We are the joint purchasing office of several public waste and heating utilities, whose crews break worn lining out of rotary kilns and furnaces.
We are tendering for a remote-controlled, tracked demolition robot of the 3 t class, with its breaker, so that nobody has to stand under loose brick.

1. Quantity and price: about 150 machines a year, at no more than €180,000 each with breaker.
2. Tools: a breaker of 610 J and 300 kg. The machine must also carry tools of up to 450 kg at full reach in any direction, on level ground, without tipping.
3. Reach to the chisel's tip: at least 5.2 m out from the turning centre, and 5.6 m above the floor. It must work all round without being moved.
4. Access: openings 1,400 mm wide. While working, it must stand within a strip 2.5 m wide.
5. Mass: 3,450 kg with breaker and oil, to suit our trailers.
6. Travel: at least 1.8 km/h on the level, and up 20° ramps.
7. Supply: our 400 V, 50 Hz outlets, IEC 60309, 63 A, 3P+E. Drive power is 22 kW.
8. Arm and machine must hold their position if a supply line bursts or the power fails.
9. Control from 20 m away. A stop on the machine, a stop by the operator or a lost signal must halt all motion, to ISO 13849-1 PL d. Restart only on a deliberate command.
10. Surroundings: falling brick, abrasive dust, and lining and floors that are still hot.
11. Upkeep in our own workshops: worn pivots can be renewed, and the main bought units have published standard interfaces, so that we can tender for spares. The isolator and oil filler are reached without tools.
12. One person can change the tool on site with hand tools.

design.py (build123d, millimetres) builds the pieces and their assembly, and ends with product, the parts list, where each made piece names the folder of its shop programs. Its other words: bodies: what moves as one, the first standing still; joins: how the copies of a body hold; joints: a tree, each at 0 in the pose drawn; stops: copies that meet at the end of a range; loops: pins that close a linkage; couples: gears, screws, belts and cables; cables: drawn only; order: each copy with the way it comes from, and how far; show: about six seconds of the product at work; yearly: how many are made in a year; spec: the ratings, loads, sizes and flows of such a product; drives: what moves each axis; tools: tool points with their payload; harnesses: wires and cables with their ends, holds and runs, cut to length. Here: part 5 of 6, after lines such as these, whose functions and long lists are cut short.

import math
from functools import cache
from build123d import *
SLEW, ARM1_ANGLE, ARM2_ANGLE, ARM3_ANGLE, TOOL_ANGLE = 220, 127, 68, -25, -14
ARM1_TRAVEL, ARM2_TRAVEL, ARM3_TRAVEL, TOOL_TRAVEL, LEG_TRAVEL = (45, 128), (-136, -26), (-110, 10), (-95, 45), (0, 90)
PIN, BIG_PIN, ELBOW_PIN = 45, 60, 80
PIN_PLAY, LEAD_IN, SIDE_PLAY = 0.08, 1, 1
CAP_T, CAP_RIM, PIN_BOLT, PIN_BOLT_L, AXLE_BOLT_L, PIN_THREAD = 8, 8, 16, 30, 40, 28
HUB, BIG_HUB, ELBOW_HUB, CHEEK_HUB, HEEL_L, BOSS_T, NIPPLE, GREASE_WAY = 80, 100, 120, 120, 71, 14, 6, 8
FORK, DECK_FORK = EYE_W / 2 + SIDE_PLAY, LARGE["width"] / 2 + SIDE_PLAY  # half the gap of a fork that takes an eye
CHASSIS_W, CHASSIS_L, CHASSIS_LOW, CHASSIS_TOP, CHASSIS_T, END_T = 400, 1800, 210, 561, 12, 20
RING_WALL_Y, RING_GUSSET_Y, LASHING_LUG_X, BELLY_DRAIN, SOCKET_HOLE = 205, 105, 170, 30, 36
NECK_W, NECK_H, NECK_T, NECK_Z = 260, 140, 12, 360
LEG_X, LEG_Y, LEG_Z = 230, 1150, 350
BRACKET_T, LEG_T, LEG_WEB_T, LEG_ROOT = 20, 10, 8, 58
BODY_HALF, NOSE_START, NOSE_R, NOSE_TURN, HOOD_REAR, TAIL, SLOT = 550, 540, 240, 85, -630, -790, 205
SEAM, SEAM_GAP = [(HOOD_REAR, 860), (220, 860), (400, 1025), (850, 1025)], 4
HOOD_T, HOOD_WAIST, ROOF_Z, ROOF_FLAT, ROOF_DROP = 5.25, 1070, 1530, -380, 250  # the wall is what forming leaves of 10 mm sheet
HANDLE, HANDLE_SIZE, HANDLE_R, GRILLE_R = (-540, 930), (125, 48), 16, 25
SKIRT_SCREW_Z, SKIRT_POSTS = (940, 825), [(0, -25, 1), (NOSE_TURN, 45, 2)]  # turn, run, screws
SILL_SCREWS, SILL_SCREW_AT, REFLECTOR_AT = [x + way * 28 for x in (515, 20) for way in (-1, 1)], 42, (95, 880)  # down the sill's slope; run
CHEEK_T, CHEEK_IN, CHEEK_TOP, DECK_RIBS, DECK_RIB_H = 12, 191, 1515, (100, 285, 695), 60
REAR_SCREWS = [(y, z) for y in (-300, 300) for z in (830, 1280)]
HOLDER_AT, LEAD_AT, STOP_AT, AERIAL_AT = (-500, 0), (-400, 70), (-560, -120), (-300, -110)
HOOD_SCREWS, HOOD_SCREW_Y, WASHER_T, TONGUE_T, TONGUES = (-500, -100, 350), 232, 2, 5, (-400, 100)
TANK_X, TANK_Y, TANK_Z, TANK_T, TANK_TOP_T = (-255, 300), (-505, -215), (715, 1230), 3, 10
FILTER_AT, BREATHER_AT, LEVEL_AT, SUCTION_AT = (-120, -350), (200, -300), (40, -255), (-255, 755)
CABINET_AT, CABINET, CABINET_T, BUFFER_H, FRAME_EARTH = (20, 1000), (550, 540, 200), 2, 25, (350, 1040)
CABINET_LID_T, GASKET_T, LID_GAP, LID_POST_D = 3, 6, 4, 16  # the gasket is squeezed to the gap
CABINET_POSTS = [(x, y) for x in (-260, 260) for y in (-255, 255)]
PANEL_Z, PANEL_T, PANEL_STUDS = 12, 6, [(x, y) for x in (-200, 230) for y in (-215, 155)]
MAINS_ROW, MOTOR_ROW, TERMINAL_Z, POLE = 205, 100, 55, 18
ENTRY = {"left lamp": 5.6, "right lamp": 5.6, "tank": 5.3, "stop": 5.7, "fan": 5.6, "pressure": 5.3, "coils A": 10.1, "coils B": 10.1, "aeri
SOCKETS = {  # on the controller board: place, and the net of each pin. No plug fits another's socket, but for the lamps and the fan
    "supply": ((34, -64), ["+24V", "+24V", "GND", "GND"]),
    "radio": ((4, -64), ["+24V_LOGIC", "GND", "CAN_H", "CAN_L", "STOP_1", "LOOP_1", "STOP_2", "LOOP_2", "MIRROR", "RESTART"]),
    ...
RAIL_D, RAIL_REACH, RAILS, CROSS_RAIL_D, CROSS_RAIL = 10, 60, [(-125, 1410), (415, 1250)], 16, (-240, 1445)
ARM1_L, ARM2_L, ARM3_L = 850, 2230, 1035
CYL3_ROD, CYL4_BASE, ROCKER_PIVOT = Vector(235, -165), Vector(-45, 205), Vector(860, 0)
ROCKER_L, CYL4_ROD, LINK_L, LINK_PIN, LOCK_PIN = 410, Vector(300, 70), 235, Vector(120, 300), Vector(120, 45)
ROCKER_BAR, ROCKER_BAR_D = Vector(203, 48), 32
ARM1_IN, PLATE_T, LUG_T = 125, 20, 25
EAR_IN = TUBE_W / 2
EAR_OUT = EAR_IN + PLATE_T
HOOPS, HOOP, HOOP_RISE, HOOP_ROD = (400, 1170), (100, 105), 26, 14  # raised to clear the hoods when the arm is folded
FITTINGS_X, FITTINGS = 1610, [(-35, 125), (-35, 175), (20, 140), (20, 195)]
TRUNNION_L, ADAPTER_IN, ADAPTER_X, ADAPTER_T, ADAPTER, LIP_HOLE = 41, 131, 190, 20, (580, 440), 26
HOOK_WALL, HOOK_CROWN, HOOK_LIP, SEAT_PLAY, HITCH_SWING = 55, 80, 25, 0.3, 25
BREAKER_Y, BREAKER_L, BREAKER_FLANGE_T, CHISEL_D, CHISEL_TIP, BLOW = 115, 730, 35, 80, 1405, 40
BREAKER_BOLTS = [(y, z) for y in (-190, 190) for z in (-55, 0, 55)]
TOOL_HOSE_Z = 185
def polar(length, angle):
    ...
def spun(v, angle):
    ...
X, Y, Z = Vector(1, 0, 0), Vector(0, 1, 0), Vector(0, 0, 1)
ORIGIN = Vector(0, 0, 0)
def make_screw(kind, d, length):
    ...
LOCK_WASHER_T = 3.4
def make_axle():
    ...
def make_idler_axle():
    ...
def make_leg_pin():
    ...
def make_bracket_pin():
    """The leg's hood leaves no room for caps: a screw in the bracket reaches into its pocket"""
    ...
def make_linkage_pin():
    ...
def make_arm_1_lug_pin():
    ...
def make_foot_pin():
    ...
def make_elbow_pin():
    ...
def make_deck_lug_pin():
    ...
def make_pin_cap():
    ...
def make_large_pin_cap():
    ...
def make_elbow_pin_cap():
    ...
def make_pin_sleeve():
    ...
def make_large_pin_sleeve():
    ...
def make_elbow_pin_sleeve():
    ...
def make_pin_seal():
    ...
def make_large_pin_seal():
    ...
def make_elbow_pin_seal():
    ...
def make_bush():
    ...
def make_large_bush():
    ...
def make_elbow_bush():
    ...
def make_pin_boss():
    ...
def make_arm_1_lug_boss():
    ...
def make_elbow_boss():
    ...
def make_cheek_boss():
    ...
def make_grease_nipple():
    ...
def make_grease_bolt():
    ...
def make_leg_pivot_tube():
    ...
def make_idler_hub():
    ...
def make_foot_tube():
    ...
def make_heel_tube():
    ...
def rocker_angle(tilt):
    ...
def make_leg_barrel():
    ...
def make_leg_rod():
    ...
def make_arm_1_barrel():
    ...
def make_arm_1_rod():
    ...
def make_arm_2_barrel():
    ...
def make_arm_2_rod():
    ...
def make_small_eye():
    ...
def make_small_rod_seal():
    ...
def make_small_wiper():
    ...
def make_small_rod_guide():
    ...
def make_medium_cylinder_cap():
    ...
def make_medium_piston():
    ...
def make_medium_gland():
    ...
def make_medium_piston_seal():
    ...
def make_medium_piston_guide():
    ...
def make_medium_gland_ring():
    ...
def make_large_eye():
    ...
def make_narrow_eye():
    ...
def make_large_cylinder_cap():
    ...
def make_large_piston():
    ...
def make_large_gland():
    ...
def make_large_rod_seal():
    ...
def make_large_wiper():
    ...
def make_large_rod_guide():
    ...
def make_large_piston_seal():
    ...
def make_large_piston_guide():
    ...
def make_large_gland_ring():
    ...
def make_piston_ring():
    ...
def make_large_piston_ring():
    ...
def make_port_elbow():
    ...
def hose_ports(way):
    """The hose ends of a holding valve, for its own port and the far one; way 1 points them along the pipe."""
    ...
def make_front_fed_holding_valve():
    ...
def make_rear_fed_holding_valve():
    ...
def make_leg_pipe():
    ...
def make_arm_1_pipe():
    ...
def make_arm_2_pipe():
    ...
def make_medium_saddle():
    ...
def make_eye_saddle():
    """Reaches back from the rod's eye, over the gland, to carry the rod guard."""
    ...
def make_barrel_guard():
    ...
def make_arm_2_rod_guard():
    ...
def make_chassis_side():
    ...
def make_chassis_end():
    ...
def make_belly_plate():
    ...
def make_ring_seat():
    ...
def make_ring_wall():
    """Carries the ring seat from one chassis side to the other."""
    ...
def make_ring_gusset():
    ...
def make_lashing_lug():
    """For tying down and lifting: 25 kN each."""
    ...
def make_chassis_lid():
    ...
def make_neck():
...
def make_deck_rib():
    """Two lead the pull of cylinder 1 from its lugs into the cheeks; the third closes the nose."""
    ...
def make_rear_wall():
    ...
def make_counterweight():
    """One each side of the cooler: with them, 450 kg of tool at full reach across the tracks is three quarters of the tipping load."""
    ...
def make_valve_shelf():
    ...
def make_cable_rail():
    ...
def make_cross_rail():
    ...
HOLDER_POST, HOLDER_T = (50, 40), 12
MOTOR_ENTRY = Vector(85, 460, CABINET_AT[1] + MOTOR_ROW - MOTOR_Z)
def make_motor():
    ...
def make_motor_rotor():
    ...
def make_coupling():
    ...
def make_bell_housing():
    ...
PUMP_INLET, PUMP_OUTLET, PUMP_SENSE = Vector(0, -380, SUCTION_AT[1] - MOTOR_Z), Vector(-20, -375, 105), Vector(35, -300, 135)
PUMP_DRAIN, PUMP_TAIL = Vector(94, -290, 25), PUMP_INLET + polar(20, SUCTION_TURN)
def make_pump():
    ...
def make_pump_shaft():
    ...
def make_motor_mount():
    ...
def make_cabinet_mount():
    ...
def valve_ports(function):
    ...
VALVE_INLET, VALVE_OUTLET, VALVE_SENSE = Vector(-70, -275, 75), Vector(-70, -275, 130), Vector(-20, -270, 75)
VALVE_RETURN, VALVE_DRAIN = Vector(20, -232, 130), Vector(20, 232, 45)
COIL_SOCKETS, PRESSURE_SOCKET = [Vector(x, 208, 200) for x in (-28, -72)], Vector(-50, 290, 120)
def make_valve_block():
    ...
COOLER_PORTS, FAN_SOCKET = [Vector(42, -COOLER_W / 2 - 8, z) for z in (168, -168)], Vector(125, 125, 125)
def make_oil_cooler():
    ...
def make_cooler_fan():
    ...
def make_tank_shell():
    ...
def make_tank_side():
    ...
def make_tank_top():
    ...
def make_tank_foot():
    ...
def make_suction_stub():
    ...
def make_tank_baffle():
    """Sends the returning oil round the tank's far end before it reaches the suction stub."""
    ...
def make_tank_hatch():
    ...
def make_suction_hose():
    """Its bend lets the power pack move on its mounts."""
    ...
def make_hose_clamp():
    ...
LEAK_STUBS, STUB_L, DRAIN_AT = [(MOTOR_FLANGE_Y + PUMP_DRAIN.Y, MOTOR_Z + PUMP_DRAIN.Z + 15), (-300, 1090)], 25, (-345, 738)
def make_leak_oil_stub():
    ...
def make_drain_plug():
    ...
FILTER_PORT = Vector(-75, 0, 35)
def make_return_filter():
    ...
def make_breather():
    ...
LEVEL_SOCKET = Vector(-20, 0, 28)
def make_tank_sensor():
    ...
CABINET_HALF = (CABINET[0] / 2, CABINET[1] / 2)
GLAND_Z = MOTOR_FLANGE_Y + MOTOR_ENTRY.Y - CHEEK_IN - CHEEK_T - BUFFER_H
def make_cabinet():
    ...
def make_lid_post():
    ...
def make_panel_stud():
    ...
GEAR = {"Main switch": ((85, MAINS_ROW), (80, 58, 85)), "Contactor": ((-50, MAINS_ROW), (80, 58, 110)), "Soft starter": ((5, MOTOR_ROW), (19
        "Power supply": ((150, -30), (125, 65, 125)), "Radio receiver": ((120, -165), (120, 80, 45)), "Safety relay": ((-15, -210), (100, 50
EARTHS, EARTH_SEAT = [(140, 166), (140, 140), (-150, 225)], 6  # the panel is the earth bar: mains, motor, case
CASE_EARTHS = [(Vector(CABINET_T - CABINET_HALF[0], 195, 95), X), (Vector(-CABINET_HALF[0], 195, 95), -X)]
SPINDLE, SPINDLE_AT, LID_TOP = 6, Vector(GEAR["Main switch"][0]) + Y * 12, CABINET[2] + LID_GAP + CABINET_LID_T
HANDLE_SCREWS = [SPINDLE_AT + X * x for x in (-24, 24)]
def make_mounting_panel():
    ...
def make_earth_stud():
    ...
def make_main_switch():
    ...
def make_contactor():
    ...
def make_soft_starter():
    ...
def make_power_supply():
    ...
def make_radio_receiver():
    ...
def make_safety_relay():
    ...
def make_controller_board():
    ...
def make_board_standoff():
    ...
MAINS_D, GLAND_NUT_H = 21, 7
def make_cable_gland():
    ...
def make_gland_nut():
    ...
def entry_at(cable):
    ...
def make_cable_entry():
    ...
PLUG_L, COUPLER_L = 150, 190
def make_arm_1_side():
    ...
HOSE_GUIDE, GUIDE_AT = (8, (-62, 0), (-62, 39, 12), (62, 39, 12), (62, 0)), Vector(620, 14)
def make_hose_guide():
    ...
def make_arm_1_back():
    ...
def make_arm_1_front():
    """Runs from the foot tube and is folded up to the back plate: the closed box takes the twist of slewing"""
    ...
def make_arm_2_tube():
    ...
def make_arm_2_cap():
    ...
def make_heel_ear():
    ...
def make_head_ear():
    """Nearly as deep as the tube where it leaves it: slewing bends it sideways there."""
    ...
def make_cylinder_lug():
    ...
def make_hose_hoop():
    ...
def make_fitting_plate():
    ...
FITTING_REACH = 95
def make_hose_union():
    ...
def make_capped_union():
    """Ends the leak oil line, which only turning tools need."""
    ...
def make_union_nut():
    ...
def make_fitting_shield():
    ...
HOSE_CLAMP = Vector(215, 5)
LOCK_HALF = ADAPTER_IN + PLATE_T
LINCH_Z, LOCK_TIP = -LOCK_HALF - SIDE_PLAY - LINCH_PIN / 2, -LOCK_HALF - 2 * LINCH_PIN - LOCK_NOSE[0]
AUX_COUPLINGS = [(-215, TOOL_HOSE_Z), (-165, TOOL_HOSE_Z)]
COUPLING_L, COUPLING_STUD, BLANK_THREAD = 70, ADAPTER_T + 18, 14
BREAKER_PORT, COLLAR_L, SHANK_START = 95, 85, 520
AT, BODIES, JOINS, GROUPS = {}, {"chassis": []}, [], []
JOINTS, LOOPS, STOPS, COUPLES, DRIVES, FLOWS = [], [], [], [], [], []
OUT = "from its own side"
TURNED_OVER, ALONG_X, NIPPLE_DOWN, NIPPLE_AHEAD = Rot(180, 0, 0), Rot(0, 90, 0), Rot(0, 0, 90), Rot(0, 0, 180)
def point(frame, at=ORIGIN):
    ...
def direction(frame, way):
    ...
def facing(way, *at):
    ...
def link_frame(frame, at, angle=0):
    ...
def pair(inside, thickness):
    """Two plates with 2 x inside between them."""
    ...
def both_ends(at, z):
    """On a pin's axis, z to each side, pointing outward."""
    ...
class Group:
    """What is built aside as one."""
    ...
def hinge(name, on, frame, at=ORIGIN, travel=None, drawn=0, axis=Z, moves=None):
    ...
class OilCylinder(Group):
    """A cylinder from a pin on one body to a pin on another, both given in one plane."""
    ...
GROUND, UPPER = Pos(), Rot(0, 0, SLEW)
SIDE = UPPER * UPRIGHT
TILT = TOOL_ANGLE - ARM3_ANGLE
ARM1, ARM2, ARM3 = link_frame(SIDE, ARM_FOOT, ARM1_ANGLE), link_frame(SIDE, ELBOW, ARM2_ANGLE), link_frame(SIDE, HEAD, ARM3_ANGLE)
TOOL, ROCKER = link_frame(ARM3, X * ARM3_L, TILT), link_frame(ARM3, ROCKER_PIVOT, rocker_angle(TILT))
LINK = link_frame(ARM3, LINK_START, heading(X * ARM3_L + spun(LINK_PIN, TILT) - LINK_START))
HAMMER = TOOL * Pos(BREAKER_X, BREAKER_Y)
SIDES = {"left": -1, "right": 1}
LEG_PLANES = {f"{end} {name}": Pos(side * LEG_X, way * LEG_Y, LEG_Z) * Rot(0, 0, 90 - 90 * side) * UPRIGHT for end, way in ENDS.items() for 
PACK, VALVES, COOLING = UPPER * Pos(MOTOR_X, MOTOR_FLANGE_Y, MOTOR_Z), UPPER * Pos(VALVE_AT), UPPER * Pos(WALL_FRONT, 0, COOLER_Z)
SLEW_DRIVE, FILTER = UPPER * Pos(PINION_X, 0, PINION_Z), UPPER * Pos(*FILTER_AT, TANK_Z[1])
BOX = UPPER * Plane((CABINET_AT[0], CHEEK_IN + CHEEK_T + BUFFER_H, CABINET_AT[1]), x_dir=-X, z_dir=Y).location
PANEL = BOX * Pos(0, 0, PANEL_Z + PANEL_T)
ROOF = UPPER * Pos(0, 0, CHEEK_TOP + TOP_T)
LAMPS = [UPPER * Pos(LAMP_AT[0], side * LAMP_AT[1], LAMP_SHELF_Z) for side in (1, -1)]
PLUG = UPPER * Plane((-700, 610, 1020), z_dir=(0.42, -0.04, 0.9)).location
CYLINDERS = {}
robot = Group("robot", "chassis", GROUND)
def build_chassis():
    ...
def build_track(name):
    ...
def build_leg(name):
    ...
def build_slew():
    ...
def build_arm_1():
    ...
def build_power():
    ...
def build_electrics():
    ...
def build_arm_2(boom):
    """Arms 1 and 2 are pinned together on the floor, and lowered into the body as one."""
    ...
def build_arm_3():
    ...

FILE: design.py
def build_tool():
    half, pushed = EAR_IN - SIDE_PLAY, ROCKER_PIVOT + spun(CYL4_ROD, rocker_angle(TILT))
    tilt = CYLINDERS["tilt"] = OilCylinder("tilt", "Tilt", ARM3, CYL4_BASE, pushed, "arm 3", "rocker")
    tilt.guard(tilt)
    robot.fit(tilt, Y * 300)
    robot.pin("Arm 3 lug pin", CYL4_BASE, frame=ARM3, body="arm 3")
    rocker = Group("rocker", "rocker", ROCKER)
    plates = rocker.put("Rocker", *pair(EAR_IN, PLATE_T), way=OUT, to=rocker.put("Rocker bar", Pos(ROCKER_BAR)))
    rocker.put("Pin boss", *both_ends(CYL4_ROD, FORK), way=Y, each=plates)
    robot.fit(rocker, -Y * 400)
    for at in (ORIGIN, CYL4_ROD):
        robot.pin("Linkage pin", at, frame=ROCKER, body="rocker")
    link, upward = Group("link", "link", LINK), Rot(0, 0, -90)
    first = link.put("Linkage tube", Pos(0, 0, -half) * upward)
    second = link.put("Linkage tube", Pos(LINK_L, 0, -half) * upward, way=X, to=link.put("Link web", *pair(45, PLATE_T), way=X, to=first))
    for at, tube in ((ORIGIN, first), (X * LINK_L, second)):
        link.bushes(PIN, at, half, tube)
        link.nipple(HUB, Pos(at) * upward)
    robot.fit(link, Y * 300)
    robot.pin("Linkage pin", X * ROCKER_L, frame=ROCKER, body="rocker")
    holder = Group("tool holder", "tool", TOOL)
    plates = holder.put("Holder side", *pair(EAR_IN, PLATE_T), way=OUT, to=holder.put("Holder web", Pos(ADAPTER_X - 20, 10) * Rot(0, 0, 90)))
    for at in (ORIGIN, LINK_PIN):
        holder.put("Trunnion", *both_ends(at, EAR_OUT), each=plates)
    holder.put("Lock boss", *both_ends(LOCK_PIN, EAR_OUT), each=plates)
    robot.fit(holder, X * 300)
    for at in (ORIGIN, LINK_PIN):
        robot.pin("Hitch pin", at, frame=TOOL, body="tool")
    hammer = Group("breaker", "tool", HAMMER)
    plate = hammer.put("Adapter plate")
    hammer.put("Adapter cheek", *pair(ADAPTER_IN, PLATE_T), frame=TOOL, way=-X, to=plate)
    hammer.put("Adapter lip", *(Pos(0, way * (ADAPTER[0] / 2 - LUG_T)) for way in (-1, 1)), way=X, to=plate)
    hammer.put("Hose keeper", *(place * Plane.YZ.location for place in both_ends(-X * ADAPTER_T / 2, ADAPTER[1] / 2)), way=OUT, to=plate)
    breaker = hammer.put("Breaker", way=X)
    hammer.put("Breaker collar", together=True)
    chisel = hammer.put("Chisel", body="chisel", together=True)
    for way, face in ((-X, -ADAPTER_T), (X, BREAKER_FLANGE_T)):
        hammer.put("Lock washer", *facing(way, *((face, *at) for at in BREAKER_BOLTS)), travel=10)
    hammer.screws("Bolt", 16, 90, facing(-X, *((-ADAPTER_T - LOCK_WASHER_T, *at) for at in BREAKER_BOLTS)))
    hammer.put("Lock nut M16", *facing(X, *((BREAKER_FLANGE_T + LOCK_WASHER_T, *at) for at in BREAKER_BOLTS)), travel=32)
    hammer.put("Quick coupling", *facing(-X, *((-ADAPTER_T, *at) for at in AUX_COUPLINGS)))
    hammer.put("Blanking cap", *facing(X, *((COUPLING_STUD - ADAPTER_T, *at) for at in AUX_COUPLINGS)), travel=20)
    robot.fit(hammer, polar(HOOK_LIP + HUB / 2 + 3, 90 + HITCH_SWING), polar(400, HITCH_SWING),
              turn={"at": point(TOOL, LINK_PIN), "axis": direction(TOOL, Z), "angle": HITCH_SWING})
    lock = Group("lock pin", "tool", TOOL * Pos(LOCK_PIN) * TURNED_OVER)
    bar = lock.put("Lock pin")
    lock.put("Pin cap", Pos(0, 0, LOCK_HALF))
    lock.put("Lock handle", Pos(0, 0, LOCK_HALF + CAP_T))
    robot.fit(lock, Z * 400)
    linch = lock.frame * Pos(0, 0, LINCH_Z) * NIPPLE_AHEAD
    for piece, way, travel in (("Linch pin", X, 70), ("Linch pin clip", Y, 30)):  # it goes in with its clip open
        robot.put(piece, frame=linch, body="tool", way=way, travel=travel, how="clamp", to=bar)
    hinge("tilt", "arm 3", TOOL, travel=TOOL_TRAVEL, drawn=TILT, moves="tool")
    hinge("rocker", "arm 3", ROCKER)
    hinge("link", "rocker", LINK)
    LOOPS.append({"between": ["link", "tool"], "at": point(TOOL, LINK_PIN), "axis": direction(TOOL, Z)})
    JOINTS.append({"name": "blow", "type": "slide", "on": "tool", "moves": "chisel", "at": point(HAMMER, X * BREAKER_L), "axis": direction(HAMMER, X), "range": [-BLOW, 0],
                   "holds_by": "load"})  # the percussion piston drives the chisel out, and the work pushes it back
    STOPS.extend({"joint": "blow", "at": end, "between": chisel + breaker} for end in (-BLOW, 0))


def build_covers():
    lid = Group("cabinet lid", "body", BOX)
    lid.put("Cabinet gasket", way=-Z, how="glue", to=lid.put("Cabinet lid"))
    lid.put("Switch handle", Pos(0, 0, LID_TOP))
    lid.screws("Cap screw", 5, 14, facing(-Z, *(at + Z * (LID_TOP - CABINET_LID_T) for at in HANDLE_SCREWS)))
    robot.fit(lid, Z * 24, Y * 700)
    robot.screws("Button screw", 6, 16, [Pos(*at, LID_TOP) for at in CABINET_POSTS], frame=BOX)
    for name, side in (("Left", 1), ("Right", -1)):
        skirt = Group(f"{name.lower()} skirt", "body", UPPER)
        skirt.put(f"{name} sill", way=-Z, to=skirt.put(f"{name} skirt"))
        robot.fit(skirt, Vector(200, side * 200, 0))
        for turn, run, count in SKIRT_POSTS:
            at = plan(turn, run)
            robot.screws("Button screw", 10, 20, facing(polar(1, side * (90 - turn)), *((at.X, side * at.Y, z) for z in SKIRT_SCREW_Z[:count])))
        robot.screws("Button screw", 10, 16, [Pos(x, 0) * Rot(0, 0, 90 - 90 * side) * facing(SILL_OUT, SILL_SEAT)[0] for x in SILL_SCREWS])
        hood = Group(f"{name.lower()} hood", "body", UPPER)
        shell = hood.put(f"{name} hood")
        hood.put("Hood tongue", *(Pos(x, side * (BODY_HALF - HOOD_T), SEAM[0][1] + 10) * Rot(0, 0, 90 - 90 * side) for x in TONGUES), way=-Y * side, how="glue", to=shell)
        hood.put("Hood handle", Plane((HANDLE[0], side * BODY_HALF, HANDLE[1]), x_dir=X, z_dir=Y * side).location, how="glue", to=shell)
        robot.fit(hood, Z * 30, Vector(300, side * 500, 200))
        robot.put("Cover washer", *(seat.location for seat in hood_seats(side)), travel=10)
        robot.put("Hood screw", *(seat.offset(WASHER_T).location for seat in hood_seats(side)), travel=25)
    at = plan(NOSE_TURN, REFLECTOR_AT[0])
    robot.put("Reflector", *facing(polar(1, NOSE_TURN - 90), (at.X, -at.Y, REFLECTOR_AT[1])), travel=20, how="glue", to=["Right skirt-1"])
    robot.put("Rear cover", via=(-X * 165, -Y * 1300))
    robot.put("Cover washer", *facing(-X, *((TAIL, *at) for at in REAR_SCREWS)), travel=10)
    robot.screws("Button screw", 8, 20, facing(-X, *((TAIL - WASHER_T, *at) for at in REAR_SCREWS)))
    hanging = dict(frame=PLUG, way=-Z, body="mains plug")
    robot.put("Mains coupler", how="press", to=robot.put("Mains plug", **hanging), **hanging)  # pushed in, and locked by its bayonet ring
    hinge("mains plug", "body", PLUG, Z * PLUG_L, axis=Y)
    JOINTS[-1]["slack"] = True  # it dangles on its lead, every way


build_chassis()
AXLES = {name: build_track(name) for name in SIDES}
for corner in LEG_PLANES:
    build_leg(corner)
build_slew()
build_arm_2(build_arm_1())
build_power()
build_electrics()
build_arm_3()
build_tool()
build_covers()


# ======== Oil lines
# Tank > pump > valve block > cooler > filter > tank. Each cylinder, motor and tool has two hoses to the valve block; those of the
# tracks and outriggers pass through the swivel. Leak oil from the pump and the travel motors goes straight to the tank. Under the covers

CABLES = []
THIN, HOSE, THICK = 14, 17, 30  # outside diameters of compact DN8, DN10 and DN19 hose
DUSTY = "#6d5b3c rubber"
CYL1_LOOPS = [((-245, 940, 70), (-90, 745, 100), (150, 95, 120)), ((-245, 1010, 115), (-100, 790, 95), (190, 110, 55))]  # behind the apron, at the bottom, beside the barrel
STAND_OFF = 6  # the arm's bundle passes the edges of arm 1 midway between plate and cheek
DECK_LOOP = [((-248, 1068), -80, 0), ((-250, 935), -90, 0), ((-50, 735), 0, STAND_OFF),  # place, heading, stand-off
             ((170, 800), 0, STAND_OFF), ((275, 800), 0, STAND_OFF), ((417, 859), 45, STAND_OFF)]
ARM1_RUN = [((370, -69), 17, STAND_OFF), ((GUIDE_AT.X, -10), 0, 0)]


def on(body, frame, *points):
    return [(body, Vector(point(frame, at)), None) for at in points]


def through(body, frame, at, way):
    return [(body, Vector(point(frame, at)), Vector(direction(frame, way)))]


def hose(d, *stretches, finish="black rubber"):
    stops = sum(stretches, [])
    ways = [way or (at - stops[k - 1][1]).normalized() + (stops[k + 1][1] - at).normalized() for k, (_, at, way) in enumerate(stops)]
    CABLES.append({"d": d, "finish": finish, "through": [[body, list(at), list(way.normalized())] for (body, at, _), way in zip(stops, ways)]})


def from_valve(function, k):
    return through("body", VALVES, valve_ports(function)[k], X)


def to_port(name, k):
    cylinder = CYLINDERS[name]
    return through(cylinder.body, cylinder.valve, hose_ports(cylinder.hose_way)[k], -X * cylinder.hose_way)


def on_barrel(name, *points):
    return on(CYLINDERS[name].body, CYLINDERS[name].frame, *points)


def under_apron(drop, bottom, rise):
    """A loop of 100 radius or more that hangs behind the pivot of cylinder 1, and flattens as the barrel swings forward."""
    return through("body", SIDE, drop, -Y) + through("body", SIDE, bottom, X) + through(CYLINDERS["arm 1"].body, CYLINDERS["arm 1"].frame, rise, X)


def up_arm_1(lane, z):
    """A loop down to the deck, between arm 1 and the cheek, that pays out as the arm reaches forward; lane is the hose's place in the flat bundle."""
    return sum((through(body, link_frame(frame, at, angle), (0, lane, z + math.copysign(off, z)), X)
                for body, frame, run in (("body", SIDE, DECK_LOOP), ("arm 1", ARM1, ARM1_RUN)) for at, angle, off in run), [])


def up_arm_2(lane, z, *in_hoops):
    bend, beside = (ARM2_ANGLE - ARM1_ANGLE) / 2, lane - 79 if lane < 30 else lane + 22  # the bundle parts round the elbow's pin cap
    stops = up_arm_1(lane, z) + through("arm 1", link_frame(ARM1, X * ARM1_L, bend), (0, beside, z + math.copysign(STAND_OFF, z)), X)
    return stops + sum((through("arm 2", ARM2, (x, *at), X) for x, at in zip(HOOPS, in_hoops)), [])


def union(k, side, end):
    return through("arm 2", ARM2, (FITTINGS_X + end * FITTING_REACH, FITTINGS[k][0], side * FITTINGS[k][1]), X)


def lay_power_hoses():
    hose(THICK, through("body", PACK, PUMP_OUTLET, Z), through("body", VALVES, VALVE_INLET, Y))
    hose(THIN, through("body", PACK, PUMP_SENSE, Z), through("body", VALVES, VALVE_SENSE, Y))
    hose(THICK, through("body", VALVES, VALVE_OUTLET, -Y), through("body", UPPER, (-600, -390, 1330), Vector(-1, 0, 0.3)), through("body", COOLING, COOLER_PORTS[0] - Y * 50, Y),
         through("body", COOLING, COOLER_PORTS[0], Y))
    hose(THICK, through("body", COOLING, COOLER_PORTS[1], -Y), through("body", UPPER, (-590, -315, 1045), Vector(1, 0, 0.3)), through("body", FILTER, FILTER_PORT, X))
    stubs = [through("body", UPPER, (TANK_X[0] - STUB_L, *at), X) for at in LEAK_STUBS]
    hose(HOSE, through("body", PACK, PUMP_DRAIN, X), stubs[0])
    hose(THIN, through("body", UPPER, SWIVEL_DRAIN, Z), on("body", UPPER, (10, -110, 860), (-190, -130, 1090)), through("body", UPPER, (-350, -215, 1143), Vector(0, -1, -0.3)), stubs[1])

def lay_undercarriage_hoses():
    for (name, side), port in zip(SIDES.items(), SWIVEL_DRAINS):
        hose(THIN, through("chassis", GROUND, port, Y), on("chassis", GROUND, (side * 45, RING_WALL_Y, 503), (side * 120, 400, 460), (side * 205, 480, 403)), through("chassis", AXLES[name], TRAVEL_DRAIN, X))
    for k in (0, 1):
        hose(HOSE, from_valve("slew", k), through("body", SLEW_DRIVE, SLEW_PORTS[k], -Z))
        for upper, (function, lower) in zip(SWIVEL_UPPER, SWIVEL_LOWER.items()):
            hose(THIN, from_valve(function, k), through("body", UPPER, upper[k] + Z * 130, -Z), through("body", UPPER, upper[k], -Z))
            side, end = math.copysign(1, lower[k].X), math.copysign(1, lower[k].Y)
            start = through("chassis", GROUND, lower[k], Y * end)
            if "track" in function:
                hose(THIN, start, on("chassis", GROUND, (side * 140, 400 + 30 * k, 430), (side * 205, 470 + 25 * k, 385)),
                     through("chassis", AXLES[function.split()[0]], TRAVEL_PORTS[k if side < 0 else 1 - k], X))
                continue
            plane, cylinder = LEG_PLANES[function[:-4]], CYLINDERS[function]
            over_eye = [through(cylinder.body, cylinder.hood_frame, polar(54, angle) + Z * (46 + 22 * k), polar(1, angle - 90)) for angle in (90, 60)[:k + 1]]
            hose(THIN, start, through("chassis", GROUND, (lower[k].X, end * (CHASSIS_L / 2 - 50), NECK_Z), Y * end),
                 through("chassis", GROUND, (lower[k].X, end * (LEG_Y - FORK - BRACKET_T), NECK_Z), Y * end), through("chassis", plane, (60 - LEG_X, 130, 30 + 22 * k), Y),
                 *over_eye, to_port(function, k))


def lay_arm_hoses():
    """Link frames have z toward the right side."""
    inner, middle, outer = 154, 162, 171
    for k, z in enumerate((inner, outer)):
        hose(HOSE, from_valve("arm 1", k), under_apron(*CYL1_LOOPS[k]), to_port("arm 1", k))
        hose(HOSE, from_valve("arm 2", k), up_arm_2(0, -z, (-5, -140 - 22 * k)), on("arm 2", ARM2, (640, -85 - 22 * k, -122 - 22 * k)), to_port("arm 2", k))
        hose(HOSE, from_valve("arm 3", k), up_arm_2(19, -z, (14 + 6 * k, -136 - 48 * k)), on("arm 2", ARM2, (700, -50 + 18 * k, -114), (860 + 30 * k, -82, -70), (1060 + 20 * k, -90, -15 - 10 * k)),
             on_barrel("arm 3", (0, -57 - 14 * k, 58 - 24 * k)), to_port("arm 3", k))
        hose(HOSE, from_valve("tilt", k), up_arm_2(38, -z, (33 - 17 * k, -140 - 22 * k), (14, -137 - 30 * k)), union(k, -1, -1))
        hose(HOSE, union(k, -1, 1), on("arm 2", ARM2, (1830 + 20 * k, -110, -138 - 12 * k), (1900 + 15 * k, -370 - 25 * k, -140)),
             on("arm 3", ARM3, (415 + 25 * k, -180, -140)), through("arm 3", ARM3, HOSE_CLAMP + Vector(9 - 18 * k, 0, -102), Y),
             on("arm 3", ARM3, *(((255, 85, -102), (345, 120, -92), (390, 122, -20), (325, 122, 38)), ((240, 105, -120), (305, 145, -146), (360, 160, -94), (305, 165, -41)))[k]), to_port("tilt", k), finish=DUSTY)
        hose(HOSE, from_valve("extra", k), up_arm_2(19, z, (0, 138 + 22 * k), (0, 138 + 30 * k)), union(k, 1, -1))
        hose(HOSE, union(k, 1, 1), on("arm 2", ARM2, (2050 + 25 * k, -50, 190 + 20 * k), (2185 + 20 * k, -190, 205 + 20 * k), (2090 + 25 * k, -330, 205 + 20 * k)),
             on("arm 3", ARM3, (470, -370 + 20 * k, 160), (790, -470 + 45 * k, 160)), on("tool", TOOL, (-50, -330 + 60 * k, 170), (20, -190 + 55 * k, TOOL_HOSE_Z)),
             through("tool", HAMMER, (-ADAPTER_T - COUPLING_L, *AUX_COUPLINGS[k]), X), finish=DUSTY)
    hose(THIN, through("body", VALVES, VALVE_DRAIN, X), up_arm_2(-17, -middle, (0, -190), (30, -195)), union(3, -1, -1))
    for side, start in ((-1, from_valve("breaker", 1)), (1, through("body", VALVES, VALVE_RETURN, X))):
        hose(THICK, start, up_arm_2(63, side * middle, (50, side * 168), (48, side * 150)), union(2, side, -1))
        hose(THICK, union(2, side, 1), through("arm 2", ARM2, (2000, 20, side * 160), X), through("arm 2", ARM2, (2125, -105, side * 170), -Y),
             through("arm 3", ARM3, (240, -190, side * 180), polar(1, -70)), on("arm 3", ARM3, (520, -365, side * 185), (810, -220, side * 185)),
             through("tool", HAMMER, (-ADAPTER_T - 20, 0, side * TOOL_HOSE_Z), X), through("tool", HAMMER, (BREAKER_PORT, 0, side * TOOL_HOSE_Z), X), finish=DUSTY)


lay_power_hoses()
lay_undercarriage_hoses()
lay_arm_hoses()
# The site's trailing cable, and the rope that lashes the lead to its holder
hose(MAINS_D, through("mains plug", PLUG, -Z * COUPLER_L, -Z), on("body", UPPER, (-1040, 610, 500), (-1500, 600, 140)), through("body", UPPER, (-2300, 560, MAINS_D / 2), -X), finish="#b9a88f rubber")
hose(9, through("body", ROOF, (-840, -30, 55), Z), on("body", ROOF, (-905, -30, 190), (-1010, -30, 235), (-1040, -30, 160)), through("body", ROOF, (-940, -30, 55), X - Z), finish="#b9a88f cloth")
hose(9, through("body", ROOF, (-960, -30, 55), Z - X), on("body", ROOF, (-1100, -30, 70), (-1200, -30, -15)), through("body", ROOF, (-1130, -30, -50), X + Z), finish="#b9a88f cloth")

# ======== Wiring
# 400 V 3~ 41 A    plug > main switch > contactor > soft starter > motor      mains lead, switch and starter links, motor cable
# earth            plug > mounting panel > motor, and > cabinet > frame      case earth, frame earth
# 24 V 20 A        power supply, behind the main switch > controller board    supply feed, 24 V feed
#   coils 5 A      safety relay > 26 valve coils of 0.75 A, five at once      safety relay lead, coils A, coils B
#   aux 7.5 A      two lamps of 1.25 A and the fan of 3.3 A, switched         left lamp, right lamp, fan
#   logic 2 A      radio receiver, sensors, stop loop, contactor coil, 5 V    radio and contactor leads, tank, pressure, stop
# Each of the safety relay's two channels runs through a contact of the stop button and a stop relay of the receiver. Either stop, or loss of
# radio, cuts the coils' supply and the contactor: the holding valves and the slew and travel brakes close. It stays so until the remote's start
# button is pressed, which counts only while the contactor's mirror contact shows that it has opened.

HARNESSES = []
PHASES = {"L1": "brown", "L2": "black", "L3": "grey"}
MOTOR_AMPS, COIL_AMPS = 41, 0.75
FREE_LENGTHS = {
    "Mains lead": (1005, 161, 380, 555, 54, 160, 190), "Motor cable": (122, 54, 185, 190), "Switch links": (102,), "Starter links": (140,),
    "Supply feed": (325,), "24 V feed": (290,), "Radio receiver lead": (280,), "Safety relay lead": (150,), "Contactor lead": (445,), "Left lamp lead": (385, 275, 280),
    "Case earth": (130,), "Frame earth": (195,),
    "Body harness": (385, 445, 385, 430, 385, 415, 385, 400, 385, 375, 385, 340, 385, 335, 500, 300, 400, 460, 460, 300, 245, 390, 475, 190, 255, 220, 590, 320),
}


def end(copy, by, frame, at, out, row=None, **more):
    return {"on": copy, "by": by, "at": point(frame, at), "out": direction(frame, out), **({"row": direction(frame, row)} if row else {}), **more}


def hold(frame, at, along, **by):
    return {**by, "at": point(frame, at), "along": direction(frame, along)}


def terminals(name, way):
    (x, y), (length, _, _) = GEAR[name]
    return end(f"{name}-1", "ferrule", PANEL, (x + way * (length / 2 - 8), y, TERMINAL_Z), Z, Y, pitch=POLE)


def socket(name):
    return {"board": "Controller board-1", "ref": f"J{list(SOCKETS).index(name) + 1}", **({"keyed": "labelled; lamps and fan have the same poles and driver"} if len(SOCKETS[name][1]) == 2 else {})}


def lead(frame, *points):
    return [point(frame, at) for at in points]


def harness(name, after, ends, holds, runs, sleeved=(), **lists):
    """Each None in the runs takes the harness's next free length; the runs that lead to a sleeved stop lie in braid."""
    lengths = iter(FREE_LENGTHS.get(name, ()))
    runs = [[next(lengths, 0) if stop is None else stop for stop in run] for run in runs]
    runs = [{"via": run, "cover": "braid"} if run[-1] in sleeved else run for run in runs]
    HARNESSES.append({"name": name, "after": after, "ends": ends, "holds": holds, "runs": runs, **lists})


def power_cable(name, after, far, holds, run, row, gear, gland, earth):
    """A four-core cable that comes into the cabinet through a gland, and is stripped there."""
    colours = {**PHASES, "PE": "green-yellow"}
    harness(name, after,
            {"far": far, "strip": {"by": "strip", "body": "body", **hold(BOX, (CABINET_HALF[0] - 45, row, GLAND_Z), -X)}, "gear": terminals(gear, 1),
             "earth": end(f"Earth stud-{earth + 1}", "ring M6", PANEL, (*EARTHS[earth], EARTH_SEAT), X, Z)},
            {**holds, "gland": hold(BOX, (CABINET_HALF[0] + 9, row, GLAND_Z), -X, by=f"Cable gland-{gland}")},
            [["far", None, *run, "gland", None, "strip"], ["strip", None, "gear"], ["strip", None, "earth"]],
            cables=[{"kind": "4x10 yellow rubber cable H07RN-F", "d": MAINS_D, "from": "far", "to": "strip",
                     "cores": [[net, str(k), str(k), colour, MOTOR_AMPS * (net != "PE")] for k, (net, colour) in enumerate(colours.items(), 1)]}],
            wires=[[net, f"strip.{k}", "earth.1" if net == "PE" else f"gear.{k}", f"10 mm2 flex {colour}", MOTOR_AMPS * (net != "PE")] for k, (net, colour) in enumerate(colours.items(), 1)])


def wire_cabinet():
    lashing = HOLDER_POST[1] + HOLDER_T + MAINS_D / 2
    power_cable("Mains lead", "@top cover", end("Mains plug-1", "mould", PLUG, Z * PLUG_L, Z),
                {"outer tie": hold(ROOF, (-840, 22, lashing), X, tie="Cable holder-1"), "inner tie": hold(ROOF, (-680, 22, lashing), X, tie="Cable holder-1"),
                 "roof": hold(ROOF, (*LEAD_AT, 9), -Z, by="Cable gland-3")},
                [*lead(UPPER, (-610, 545, 1380), (-720, 370, 1545), (-900, 180, 1600)), "outer tie", None, "inner tie", None, *lead(UPPER, (-480, 55, 1640)), "roof", None,
                 *lead(UPPER, (-370, 150, 1350), (-360, 290, 1245))], MAINS_ROW, "Main switch", 1, 0)
    power_cable("Motor cable", "@mounting panel", end("Motor-1", "lead", PACK, MOTOR_ENTRY, X), {}, [], MOTOR_ROW, "Soft starter", 2, 1)
    for name, source, load in (("Switch links", terminals("Main switch", -1), terminals("Contactor", 1)), ("Starter links", terminals("Contactor", -1), terminals("Soft starter", -1))):
        harness(name, "Radio receiver-1", {"source": source, "load": load}, {}, [["source", None, "load"]],
                wires=[[net, f"source.{k}", f"load.{k}", f"10 mm2 flex {colour}", MOTOR_AMPS] for k, (net, colour) in enumerate(PHASES.items(), 1)])
    (inside, outside), rise = (at for at, _ in CASE_EARTHS), PANEL_Z - CABINET_T + EARTH_SEAT
    frame_stud = (FRAME_EARTH[0], CHEEK_IN + CHEEK_T + EARTH_SEAT, FRAME_EARTH[1])
    for name, near, far in (("Case earth", end("Earth stud-3", "ring M6", PANEL, (*EARTHS[2], EARTH_SEAT), -X, Z), end("Earth stud-4", "ring M6", BOX, inside + X * rise, -Z, X)),
                            ("Frame earth", end("Earth stud-5", "ring M6", BOX, outside - X * rise, -Y, -X), end("Earth stud-6", "ring M6", UPPER, frame_stud, Z, Y))):
        harness(name, "Earth stud-6", {"near": near, "far": far}, {}, [["near", None, "far"]], wires=[["PE", "near.1", "far.1", "10 mm2 flex green-yellow"]])
    (x, y), (_, _, height) = GEAR["Main switch"]
    harness("Supply feed", "Radio receiver-1", {"tap": end("Main switch-1", "ferrule", PANEL, (x, y - 20, height), Z, X, pitch=10), "supply": terminals("Power supply", 1)}, {},
            [["tap", None, *lead(PANEL, (160, 140, 125), (205, 40, 115)), "supply"]],
            wires=[[net, f"tap.{k}", f"supply.{k}", f"2.5 mm2 flex {colour}", 1] for k, (net, colour) in enumerate(PHASES.items(), 1)])
    harness("24 V feed", "Controller board-1", {"supply": {**terminals("Power supply", -1), "pitch": 12}, "board": socket("supply")}, {}, [["supply", None, "board"]], ["board"],
            wires=[[net, f"supply.{k}", f"board.{k}", f"AWG16 {'black' if net == 'GND' else 'red'}", 7] for k, net in enumerate(SOCKETS["supply"][1], 1)])
    for name, gear, z, out, row, size, via in (("radio", "Radio receiver", 25, -X, Y, "AWG20", [(-20, -150, 85), (-90, -125, 95)]),
                                               ("contactor", "Contactor", 90, -Y, X, "AWG22", [(-60, 130, 135), (-25, 50, 130)]),
                                               ("safety", "Safety relay", 45, -X, Y, "AWG20", [])):
        (x, y), (length, width, _) = GEAR[gear]
        nets = SOCKETS[name][1]
        harness(f"{gear} lead", "Controller board-1",
                {"unit": end(f"{gear}-1", f"pluggable 3.81 {len(nets)}", PANEL, (x + out.X * length / 2, y + out.Y * width / 2, z), out, row), "board": socket(name)}, {},
                [["unit", None, *lead(PANEL, *via), "board"]], ["board"],
                wires=[[net, f"unit.{k}", f"board.{k}", f"{size} blue", 5 * COIL_AMPS if net in ("+24V_FUSED", "+24V_COILS") else 0.3] for k, net in enumerate(nets, 1)])


def wire_body():
    loads = {  # cable, amps in each core, far end
        "left lamp": ("2x0.75 cable", 1.25, end("Headlamp-1", "Deutsch 2", LAMPS[0], LAMP_SOCKET, -X, Y)),
        "right lamp": ("2x0.75 cable", 1.25, end("Headlamp-2", "Deutsch 2", LAMPS[1], LAMP_SOCKET, -X, Y)),
        "tank": ("4x0.25 screened cable", 0.05, end("Tank sensor-1", "M12 4", UPPER * Pos(*LEVEL_AT, TANK_Z[1]), LEVEL_SOCKET, -X)),
        "stop": ("4x0.5 cable", 0.3, end("Stop button contacts-1", "ferrule", ROOF, (STOP_AT[0] + 19, STOP_AT[1], -39), X, Y, pitch=5)),
        "fan": ("2x0.75 cable", 3.3, end("Oil cooler-1", "Deutsch 2", COOLING, FAN_SOCKET, X, Y)),
        "pressure": ("4x0.25 screened cable", 0.05, end("Valve block-1", "M12 4", VALVES, PRESSURE_SOCKET, Y)),
        "coils A": ("16x0.5 cable", COIL_AMPS, end("Valve block-1", "M23 16", VALVES, COIL_SOCKETS[0], Y, keyed="coding N")),
        "coils B": ("16x0.5 cable", COIL_AMPS, end("Valve block-1", "M23 16", VALVES, COIL_SOCKETS[1], Y, keyed="coding S")),
    }
    (x, y), (_, _, height) = GEAR["Radio receiver"]
    ends = {"aerial": end("Aerial-1", "SMA", ROOF, (*AERIAL_AT, -14), -Z), "aerial socket": end("Radio receiver-1", "SMA", PANEL, (x - 45, y + 25, height), Z)}
    cables = [{"kind": "coax", "d": ENTRY["aerial"], "from": "aerial socket", "to": "aerial"}]
    for name, (kind, amps, far) in loads.items():
        ends.update({name: far, f"{name} socket": socket(name)})
        cables.append({"kind": kind, "d": ENTRY[name], "from": f"{name} socket", "to": name,
                       "cores": [[net, str(k), str(k), ("brown", "white", "blue", "black")[min(k, 4) - 1], amps * (3 if net == "+24V_COILS" else 1)]
                                 for k, net in enumerate(SOCKETS[name][1], 1)]})
    holds = {f"{name} entry": hold(BOX, entry_at(name) + Y * 8, Y, by="Cable entry-1") for name in ENTRY}
    for rail, (name, rise, way) in enumerate((("left rear", 9, -X), ("left front", 3, X), ("right rear", 5, X), ("right front", 3, X))):
        (x, z), y = RAILS[rail % 2], (CHEEK_IN + CHEEK_T + RAIL_REACH) * (1 if "left" in name else -1)
        holds[name] = hold(UPPER, (x, y, z + RAIL_D / 2 + rise), way, tie=f"Cable rail-{rail + 1}")
    for name, y, drop in (("cross left", 70, 8), ("cross right", -110, 5)):
        holds[name] = hold(UPPER, (CROSS_RAIL[0], y, CROSS_RAIL[1] - CROSS_RAIL_D / 2 - drop), -Y, tie="Cross rail-1")
    arched = dict.fromkeys(("right lamp", "tank", "stop", "fan"), lead(UPPER, (40, 300, 1415)))
    runs = [[f"{name} socket", None, *lead(BOX, entry_at(name) - Y * 200), f"{name} entry", None, *arched.get(name, ()), "left front" if name == "left lamp" else "left rear"]
            for name in ENTRY]
    runs += [["left rear", None, *lead(UPPER, *via), name] for name, via in (("coils A", [(-400, 335, 1350)]), ("coils B", [(-430, 355, 1350)]), ("pressure", [(-410, 385, 1290)]),
                                                                              ("cross left", [(-235, 225, 1395)]))]
    runs += [["cross left", None, *lead(UPPER, *via), name] for name, via in (("aerial", [(-270, -70, 1425)]), ("stop", [(-330, -40, 1450)]),
                                                                               ("fan", [(-300, 10, 1420), (-480, 80, 1400)]), ("cross right", []))]
    runs += [["cross right", None, *lead(UPPER, (-240, -200, 1400), (-200, -258, 1428)), "right rear"], ["right rear", None, "tank"],
             ["right rear", None, *lead(UPPER, (0, -265, 1425)), "right front", None, *lead(UPPER, (485, -290, 1265)), "right lamp"], ["left front", None, "left lamp"]]
    for title, left in (("Body harness", False), ("Left lamp lead", True)):
        own = [run for run in runs if ("left front" in run) == left]
        named = {stop for run in own for stop in run if isinstance(stop, str)}
        harness(title, "Headlamp-2", {name: at for name, at in ends.items() if name in named}, {name: at for name, at in holds.items() if name in named}, own, ["cross left"],
                cables=[cable for cable in cables if cable["to"] in named])


wire_cabinet()
wire_body()

if __name__ == "__main__":
    assembly = Compound(children=[
        AT["Belly plate"][0] * make_belly_plate(),  # Belly plate-1
        *[place * make_chassis_side() for place in AT["Chassis side"]],  # Chassis side
        *[place * make_ring_wall() for place in AT["Ring wall"]],  # Ring wall
        AT["Ring seat"][0] * make_ring_seat(),  # Ring seat-1
        *[place * make_ring_gusset() for place in AT["Ring gusset"]],  # Ring gusset
        *[place * make_chassis_end() for place in AT["Chassis end"]],  # Chassis end
        *[place * make_lashing_lug() for place in AT["Lashing lug"]],  # Lashing lug
        *[place * make_neck() for place in AT["Neck"]],  # Neck
        *[place * make_bracket_back() for place in AT["Bracket back"]],  # Bracket back
        *[place * make_bracket_floor() for place in AT["Bracket floor"]],  # Bracket floor
        *[place * make_bracket_face() for place in AT["Bracket face"]],  # Bracket face
        *[place * make_leg_pivot_tube() for place in AT["Leg pivot tube"]],  # Leg pivot tube
        *[place * make_cross_beam() for place in AT["Cross beam"]],  # Cross beam
        *[place * make_track_frame_inner() for place in AT["Track frame inner"]],  # Track frame inner
        *[place * make_drive_brace() for place in AT["Drive brace"]],  # Drive brace
        *[place * make_track_bulkhead() for place in AT["Track bulkhead"]],  # Track bulkhead
        *[place * make_track_frame_outer() for place in AT["Track frame outer"]],  # Track frame outer
        *[place * make_track_frame_top() for place in AT["Track frame top"]],  # Track frame top
        *[place * make_bush() for place in AT["Bush"]],  # Bush
        *[place * make_pin_seal() for place in AT["Pin seal"]],  # Pin seal
        *[place * make_grease_nipple() for place in AT["Grease nipple"]],  # Grease nipple
        *[place * make_track_tensioner() for place in AT["Track tensioner"]],  # Track tensioner
        *[place * make_yoke_back() for place in AT["Yoke back"]],  # Yoke back
        *[place * make_yoke_arm() for place in AT["Yoke arm"]],  # Yoke arm
        *[place * make_idler_hub() for place in AT["Idler hub"]],  # Idler hub
        *[place * make_idler_wheel() for place in AT["Idler wheel"]],  # Idler wheel
        *[place * make_idler_axle() for place in AT["Idler axle"]],  # Idler axle
        *[place * make_thrust_washer() for place in AT["Thrust washer"]],  # Thrust washer
        *[place * make_idler_guide() for place in AT["Idler guide"]],  # Idler guide
        *[place * make_grease_bolt() for place in AT["Grease bolt"]],  # Grease bolt
        *[place * make_screw("Bolt", 16, 40) for place in AT["Bolt M16x40"]],  # Bolt M16x40
        *[place * make_track_roller() for place in AT["Track roller"]],  # Track roller
        *[place * make_axle() for place in AT["Axle"]],  # Axle
        *[place * make_pin_cap() for place in AT["Pin cap"]],  # Pin cap
        *[place * make_travel_motor() for place in AT["Travel motor"]],  # Travel motor
        *[place * make_travel_hub() for place in AT["Travel hub"]],  # Travel hub
        *[place * make_screw("Bolt", 12, 25) for place in AT["Bolt M12x25"]],  # Bolt M12x25
        *[place * make_sprocket() for place in AT["Sprocket"]],  # Sprocket
        *[place * make_screw("Cap screw", 12, 40) for place in AT["Cap screw M12x40"]],  # Cap screw M12x40
        *[place * make_track() for place in AT["Track"]],  # Track
        *[place * make_leg_barrel() for place in AT["Leg barrel"]],  # Leg barrel
        *[place * make_rear_fed_holding_valve() for place in AT["Rear-fed holding valve"]],  # Rear-fed holding valve
        *[place * make_port_elbow() for place in AT["Port elbow"]],  # Port elbow
        *[place * make_leg_pipe() for place in AT["Leg pipe"]],  # Leg pipe
        *[place * make_medium_cylinder_cap() for place in AT["Medium cylinder cap"]],  # Medium cylinder cap
        *[place * make_small_eye() for place in AT["Small eye"]],  # Small eye
        *[place * make_hood_saddle() for place in AT["Hood saddle"]],  # Hood saddle
        *[place * make_medium_gland() for place in AT["Medium gland"]],  # Medium gland
        *[place * make_small_rod_guide() for place in AT["Small rod guide"]],  # Small rod guide
        *[place * make_small_rod_seal() for place in AT["Small rod seal"]],  # Small rod seal
        *[place * make_small_wiper() for place in AT["Small wiper"]],  # Small wiper
        *[place * make_medium_gland_ring() for place in AT["Medium gland ring"]],  # Medium gland ring
        *[place * make_leg_rod() for place in AT["Leg rod"]],  # Leg rod
        *[place * make_piston_ring() for place in AT["Piston ring"]],  # Piston ring
        *[place * make_medium_piston() for place in AT["Medium piston"]],  # Medium piston
        *[place * make_medium_piston_seal() for place in AT["Medium piston seal"]],  # Medium piston seal
        *[place * make_medium_piston_guide() for place in AT["Medium piston guide"]],  # Medium piston guide
        *[place * make_bracket_pin() for place in AT["Bracket pin"]],  # Bracket pin
        *[place * make_screw("Set screw", 10, 30) for place in AT["Set screw M10x30"]],  # Set screw M10x30
        *[place * make_leg_back() for place in AT["Leg back"]],  # Leg back
        *[place * make_leg_side() for place in AT["Leg side"]],  # Leg side
        *[place * make_pin_boss() for place in AT["Pin boss"]],  # Pin boss
        *[place * make_leg_belly() for place in AT["Leg belly"]],  # Leg belly
        *[place * make_leg_sole() for place in AT["Leg sole"]],  # Leg sole
        *[place * make_lashing_eye() for place in AT["Lashing eye"]],  # Lashing eye
        *[place * make_foot() for place in AT["Foot"]],  # Foot
        *[place * make_screw("Sunk screw", 12, 25) for place in AT["Sunk screw M12x25"]],  # Sunk screw M12x25
        *[place * make_leg_pin() for place in AT["Leg pin"]],  # Leg pin
        *[place * make_pin_sleeve() for place in AT["Pin sleeve"]],  # Pin sleeve
        *[place * make_screw("Bolt", 16, 30) for place in AT["Bolt M16x30"]],  # Bolt M16x30
        *[place * make_leg_hood() for place in AT["Leg hood"]],  # Leg hood
        *[place * make_leg_hood_flank() for place in AT["Leg hood flank"]],  # Leg hood flank
        *[place * make_hood_buffer() for place in AT["Hood buffer"]],  # Hood buffer
        *[place * make_screw("Button screw", 8, 12) for place in AT["Button screw M8x12"]],  # Button screw M8x12
        *[place * make_screw("Button screw", 8, 16) for place in AT["Button screw M8x16"]],  # Button screw M8x16
        *[place * make_chassis_lid() for place in AT["Chassis lid"]],  # Chassis lid
        *[place * make_screw("Button screw", 6, 16) for place in AT["Button screw M6x16"]],  # Button screw M6x16
        AT["Swivel body"][0] * make_swivel_body(),  # Swivel body-1
        AT["Swivel spindle"][0] * make_swivel_spindle(),  # Swivel spindle-1
        *[place * make_screw("Cap screw", 10, 35) for place in AT["Cap screw M10x35"]],  # Cap screw M10x35
        AT["Deck ring"][0] * make_deck_ring(),  # Deck ring-1
        AT["Deck"][0] * make_deck(),  # Deck-1
        AT["Ring spacer"][0] * make_ring_spacer(),  # Ring spacer-1
        *[place * make_deck_lug() for place in AT["Deck lug"]],  # Deck lug
        *[place * make_cheek() for place in AT["Cheek"]],  # Cheek
        *[place * make_cheek_boss() for place in AT["Cheek boss"]],  # Cheek boss
        *[place * make_deck_rib() for place in AT["Deck rib"]],  # Deck rib
        AT["Rear wall"][0] * make_rear_wall(),  # Rear wall-1
        AT["Valve shelf"][0] * make_valve_shelf(),  # Valve shelf-1
        *[place * make_cable_rail() for place in AT["Cable rail"]],  # Cable rail
        *[place * make_skirt_post() for place in AT["Skirt post"]],  # Skirt post
        *[place * make_sill_tab() for place in AT["Sill tab"]],  # Sill tab
        *[place * make_lamp_shelf() for place in AT["Lamp shelf"]],  # Lamp shelf
        *[place * make_grille_back() for place in AT["Grille back"]],  # Grille back
        *[place * make_slat_a() for place in AT["Slat A"]],  # Slat A
        *[place * make_slat_b() for place in AT["Slat B"]],  # Slat B
        *[place * make_slat_c() for place in AT["Slat C"]],  # Slat C
        *[place * make_slat_d() for place in AT["Slat D"]],  # Slat D
        *[place * make_slat_e() for place in AT["Slat E"]],  # Slat E
        *[place * make_hood_tab() for place in AT["Hood tab"]],  # Hood tab
        AT["Slew outer ring"][0] * make_slew_outer_ring(),  # Slew outer ring-1
        AT["Slew inner ring"][0] * make_slew_inner_ring(),  # Slew inner ring-1
        *[place * make_screw("Bolt", 16, 80) for place in AT["Bolt M16x80"]],  # Bolt M16x80
        *[place * make_screw("Bolt", 16, 55) for place in AT["Bolt M16x55"]],  # Bolt M16x55
        AT["Slew motor"][0] * make_slew_motor(),  # Slew motor-1
        AT["Slew motor shaft"][0] * make_slew_motor_shaft(),  # Slew motor shaft-1
        AT["Slew pinion"][0] * make_slew_pinion(),  # Slew pinion-1
        AT["Pinion washer"][0] * make_pinion_washer(),  # Pinion washer-1
        *[place * make_screw("Cap screw", 8, 20) for place in AT["Cap screw M8x20"]],  # Cap screw M8x20
        *[place * make_screw("Bolt", 12, 35) for place in AT["Bolt M12x35"]],  # Bolt M12x35
        AT["Torque fork"][0] * make_torque_fork(),  # Torque fork-1
        *[place * make_screw("Cap screw", 10, 30) for place in AT["Cap screw M10x30"]],  # Cap screw M10x30
        AT["Arm 1 barrel"][0] * make_arm_1_barrel(),  # Arm 1 barrel-1
        *[place * make_front_fed_holding_valve() for place in AT["Front-fed holding valve"]],  # Front-fed holding valve
        AT["Arm 1 pipe"][0] * make_arm_1_pipe(),  # Arm 1 pipe-1
        AT["Large cylinder cap"][0] * make_large_cylinder_cap(),  # Large cylinder cap-1
        AT["Large eye"][0] * make_large_eye(),  # Large eye-1
        *[place * make_large_bush() for place in AT["Large bush"]],  # Large bush
        *[place * make_large_pin_seal() for place in AT["Large pin seal"]],  # Large pin seal
        AT["Large gland"][0] * make_large_gland(),  # Large gland-1
        AT["Large rod guide"][0] * make_large_rod_guide(),  # Large rod guide-1
        AT["Large rod seal"][0] * make_large_rod_seal(),  # Large rod seal-1
        AT["Large wiper"][0] * make_large_wiper(),  # Large wiper-1
        AT["Large gland ring"][0] * make_large_gland_ring(),  # Large gland ring-1
        AT["Arm 1 rod"][0] * make_arm_1_rod(),  # Arm 1 rod-1
        AT["Narrow eye"][0] * make_narrow_eye(),  # Narrow eye-1
        *[place * make_elbow_bush() for place in AT["Elbow bush"]],  # Elbow bush
        *[place * make_elbow_pin_seal() for place in AT["Elbow pin seal"]],  # Elbow pin seal
        AT["Large piston ring"][0] * make_large_piston_ring(),  # Large piston ring-1
        AT["Large piston"][0] * make_large_piston(),  # Large piston-1
        AT["Large piston seal"][0] * make_large_piston_seal(),  # Large piston seal-1
        *[place * make_large_piston_guide() for place in AT["Large piston guide"]],  # Large piston guide
        AT["Foot tube"][0] * make_foot_tube(),  # Foot tube-1
        *[place * make_arm_1_side() for place in AT["Arm 1 side"]],  # Arm 1 side
        *[place * make_arm_1_lug_boss() for place in AT["Arm 1 lug boss"]],  # Arm 1 lug boss
        *[place * make_elbow_boss() for place in AT["Elbow boss"]],  # Elbow boss
        AT["Arm 1 back"][0] * make_arm_1_back(),  # Arm 1 back-1
        AT["Arm 1 front"][0] * make_arm_1_front(),  # Arm 1 front-1
        *[place * make_hose_guide() for place in AT["Hose guide"]],  # Hose guide
        AT["Arm 2 tube"][0] * make_arm_2_tube(),  # Arm 2 tube-1
        *[place * make_arm_2_cap() for place in AT["Arm 2 cap"]],  # Arm 2 cap
        *[place * make_heel_ear() for place in AT["Heel ear"]],  # Heel ear
        *[place * make_heel_tube() for place in AT["Heel tube"]],  # Heel tube
        *[place * make_head_ear() for place in AT["Head ear"]],  # Head ear
        *[place * make_cylinder_lug() for place in AT["Cylinder lug"]],  # Cylinder lug
        *[place * make_hose_hoop() for place in AT["Hose hoop"]],  # Hose hoop
        *[place * make_fitting_plate() for place in AT["Fitting plate"]],  # Fitting plate
        *[place * make_hose_union() for place in AT["Hose union"]],  # Hose union
        *[place * make_union_nut() for place in AT["Union nut"]],  # Union nut
        AT["Capped union"][0] * make_capped_union(),  # Capped union-1
        AT["Fitting shield"][0] * make_fitting_shield(),  # Fitting shield-1
        *[place * make_screw("Button screw", 10, 16) for place in AT["Button screw M10x16"]],  # Button screw M10x16
        AT["Elbow pin"][0] * make_elbow_pin(),  # Elbow pin-1
        *[place * make_elbow_pin_sleeve() for place in AT["Elbow pin sleeve"]],  # Elbow pin sleeve
        *[place * make_elbow_pin_cap() for place in AT["Elbow pin cap"]],  # Elbow pin cap
        AT["Arm 2 barrel"][0] * make_arm_2_barrel(),  # Arm 2 barrel-1
        AT["Arm 2 pipe"][0] * make_arm_2_pipe(),  # Arm 2 pipe-1
        *[place * make_medium_saddle() for place in AT["Medium saddle"]],  # Medium saddle
        AT["Arm 2 rod"][0] * make_arm_2_rod(),  # Arm 2 rod-1
        *[place * make_eye_saddle() for place in AT["Eye saddle"]],  # Eye saddle
        *[place * make_barrel_guard() for place in AT["Barrel guard"]],  # Barrel guard
        AT["Arm 2 rod guard"][0] * make_arm_2_rod_guard(),  # Arm 2 rod guard-1
        *[place * make_linkage_pin() for place in AT["Linkage pin"]],  # Linkage pin
        AT["Arm 1 lug pin"][0] * make_arm_1_lug_pin(),  # Arm 1 lug pin-1
        AT["Foot pin"][0] * make_foot_pin(),  # Foot pin-1
        *[place * make_large_pin_sleeve() for place in AT["Large pin sleeve"]],  # Large pin sleeve
        *[place * make_large_pin_cap() for place in AT["Large pin cap"]],  # Large pin cap
        AT["Deck lug pin"][0] * make_deck_lug_pin(),  # Deck lug pin-1
        *[place * make_motor_mount() for place in AT["Motor mount"]],  # Motor mount
        AT["Motor"][0] * make_motor(),  # Motor-1
        AT["Motor rotor"][0] * make_motor_rotor(),  # Motor rotor-1
        AT["Coupling"][0] * make_coupling(),  # Coupling-1
        *[place * make_screw("Set screw", 8, 12) for place in AT["Set screw M8x12"]],  # Set screw M8x12
        AT["Bell housing"][0] * make_bell_housing(),  # Bell housing-1
        AT["Pump"][0] * make_pump(),  # Pump-1
        AT["Pump shaft"][0] * make_pump_shaft(),  # Pump shaft-1
        *[place * make_screw("Cap screw", 16, 45) for place in AT["Cap screw M16x45"]],  # Cap screw M16x45
        AT["Oil cooler"][0] * make_oil_cooler(),  # Oil cooler-1
        AT["Cooler fan"][0] * make_cooler_fan(),  # Cooler fan-1
        *[place * make_screw("Sunk screw", 8, 35) for place in AT["Sunk screw M8x35"]],  # Sunk screw M8x35
        AT["Valve block"][0] * make_valve_block(),  # Valve block-1
        *[place * make_screw("Bolt", 10, 25) for place in AT["Bolt M10x25"]],  # Bolt M10x25
        AT["Tank shell"][0] * make_tank_shell(),  # Tank shell-1
        AT["Tank baffle"][0] * make_tank_baffle(),  # Tank baffle-1
        *[place * make_tank_side() for place in AT["Tank side"]],  # Tank side
        AT["Tank top"][0] * make_tank_top(),  # Tank top-1
        *[place * make_tank_foot() for place in AT["Tank foot"]],  # Tank foot
        AT["Suction stub"][0] * make_suction_stub(),  # Suction stub-1

        *[place * make_leak_oil_stub() for place in AT["Leak oil stub"]],  # Leak oil stub
        AT["Drain plug"][0] * make_drain_plug(),  # Drain plug-1
        AT["Return filter"][0] * make_return_filter(),  # Return filter-1
        AT["Tank hatch"][0] * make_tank_hatch(),  # Tank hatch-1
        *[place * make_screw("Button screw", 8, 20) for place in AT["Button screw M8x20"]],  # Button screw M8x20
        AT["Breather"][0] * make_breather(),  # Breather-1
        AT["Tank sensor"][0] * make_tank_sensor(),  # Tank sensor-1
        *[place * make_screw("Bolt", 10, 40) for place in AT["Bolt M10x40"]],  # Bolt M10x40
        AT["Suction hose"][0] * make_suction_hose(),  # Suction hose-1
        *[place * make_hose_clamp() for place in AT["Hose clamp"]],  # Hose clamp
        *[place * make_counterweight() for place in AT["Counterweight"]],  # Counterweight
        *[place * make_screw("Sunk screw", 12, 45) for place in AT["Sunk screw M12x45"]],  # Sunk screw M12x45
        AT["Cabinet"][0] * make_cabinet(),  # Cabinet-1
        *[place * make_lid_post() for place in AT["Lid post"]],  # Lid post
        *[place * make_panel_stud() for place in AT["Panel stud"]],  # Panel stud
        *[place * make_cable_gland() for place in AT["Cable gland"]],  # Cable gland
        *[place * make_gland_nut() for place in AT["Gland nut"]],  # Gland nut
        AT["Cable entry"][0] * make_cable_entry(),  # Cable entry-1
        *[place * make_screw("Cap screw", 5, 12) for place in AT["Cap screw M5x12"]],  # Cap screw M5x12
        *[place * make_cabinet_mount() for place in AT["Cabinet mount"]],  # Cabinet mount
        AT["Mounting panel"][0] * make_mounting_panel(),  # Mounting panel-1
        AT["Main switch"][0] * make_main_switch(),  # Main switch-1
        *[place * make_screw("Cap screw", 5, 10) for place in AT["Cap screw M5x10"]],  # Cap screw M5x10
        AT["Contactor"][0] * make_contactor(),  # Contactor-1
        AT["Soft starter"][0] * make_soft_starter(),  # Soft starter-1
        AT["Power supply"][0] * make_power_supply(),  # Power supply-1
        AT["Radio receiver"][0] * make_radio_receiver(),  # Radio receiver-1
        AT["Safety relay"][0] * make_safety_relay(),  # Safety relay-1
        *[place * make_earth_stud() for place in AT["Earth stud"]],  # Earth stud
        *[place * make_board_standoff() for place in AT["Board standoff"]],  # Board standoff
        AT["Controller board"][0] * make_controller_board(),  # Controller board-1
        *[place * make_screw("Cap screw", 3, 6) for place in AT["Cap screw M3x6"]],  # Cap screw M3x6
        *[place * make_screw("Button screw", 6, 12) for place in AT["Button screw M6x12"]],  # Button screw M6x12
        AT["Cross rail"][0] * make_cross_rail(),  # Cross rail-1
        *[place * make_screw("Cap screw", 8, 25) for place in AT["Cap screw M8x25"]],  # Cap screw M8x25
        *[place * make_headlamp() for place in AT["Headlamp"]],  # Headlamp
        *[place * make_headlamp_lens() for place in AT["Headlamp lens"]],  # Headlamp lens
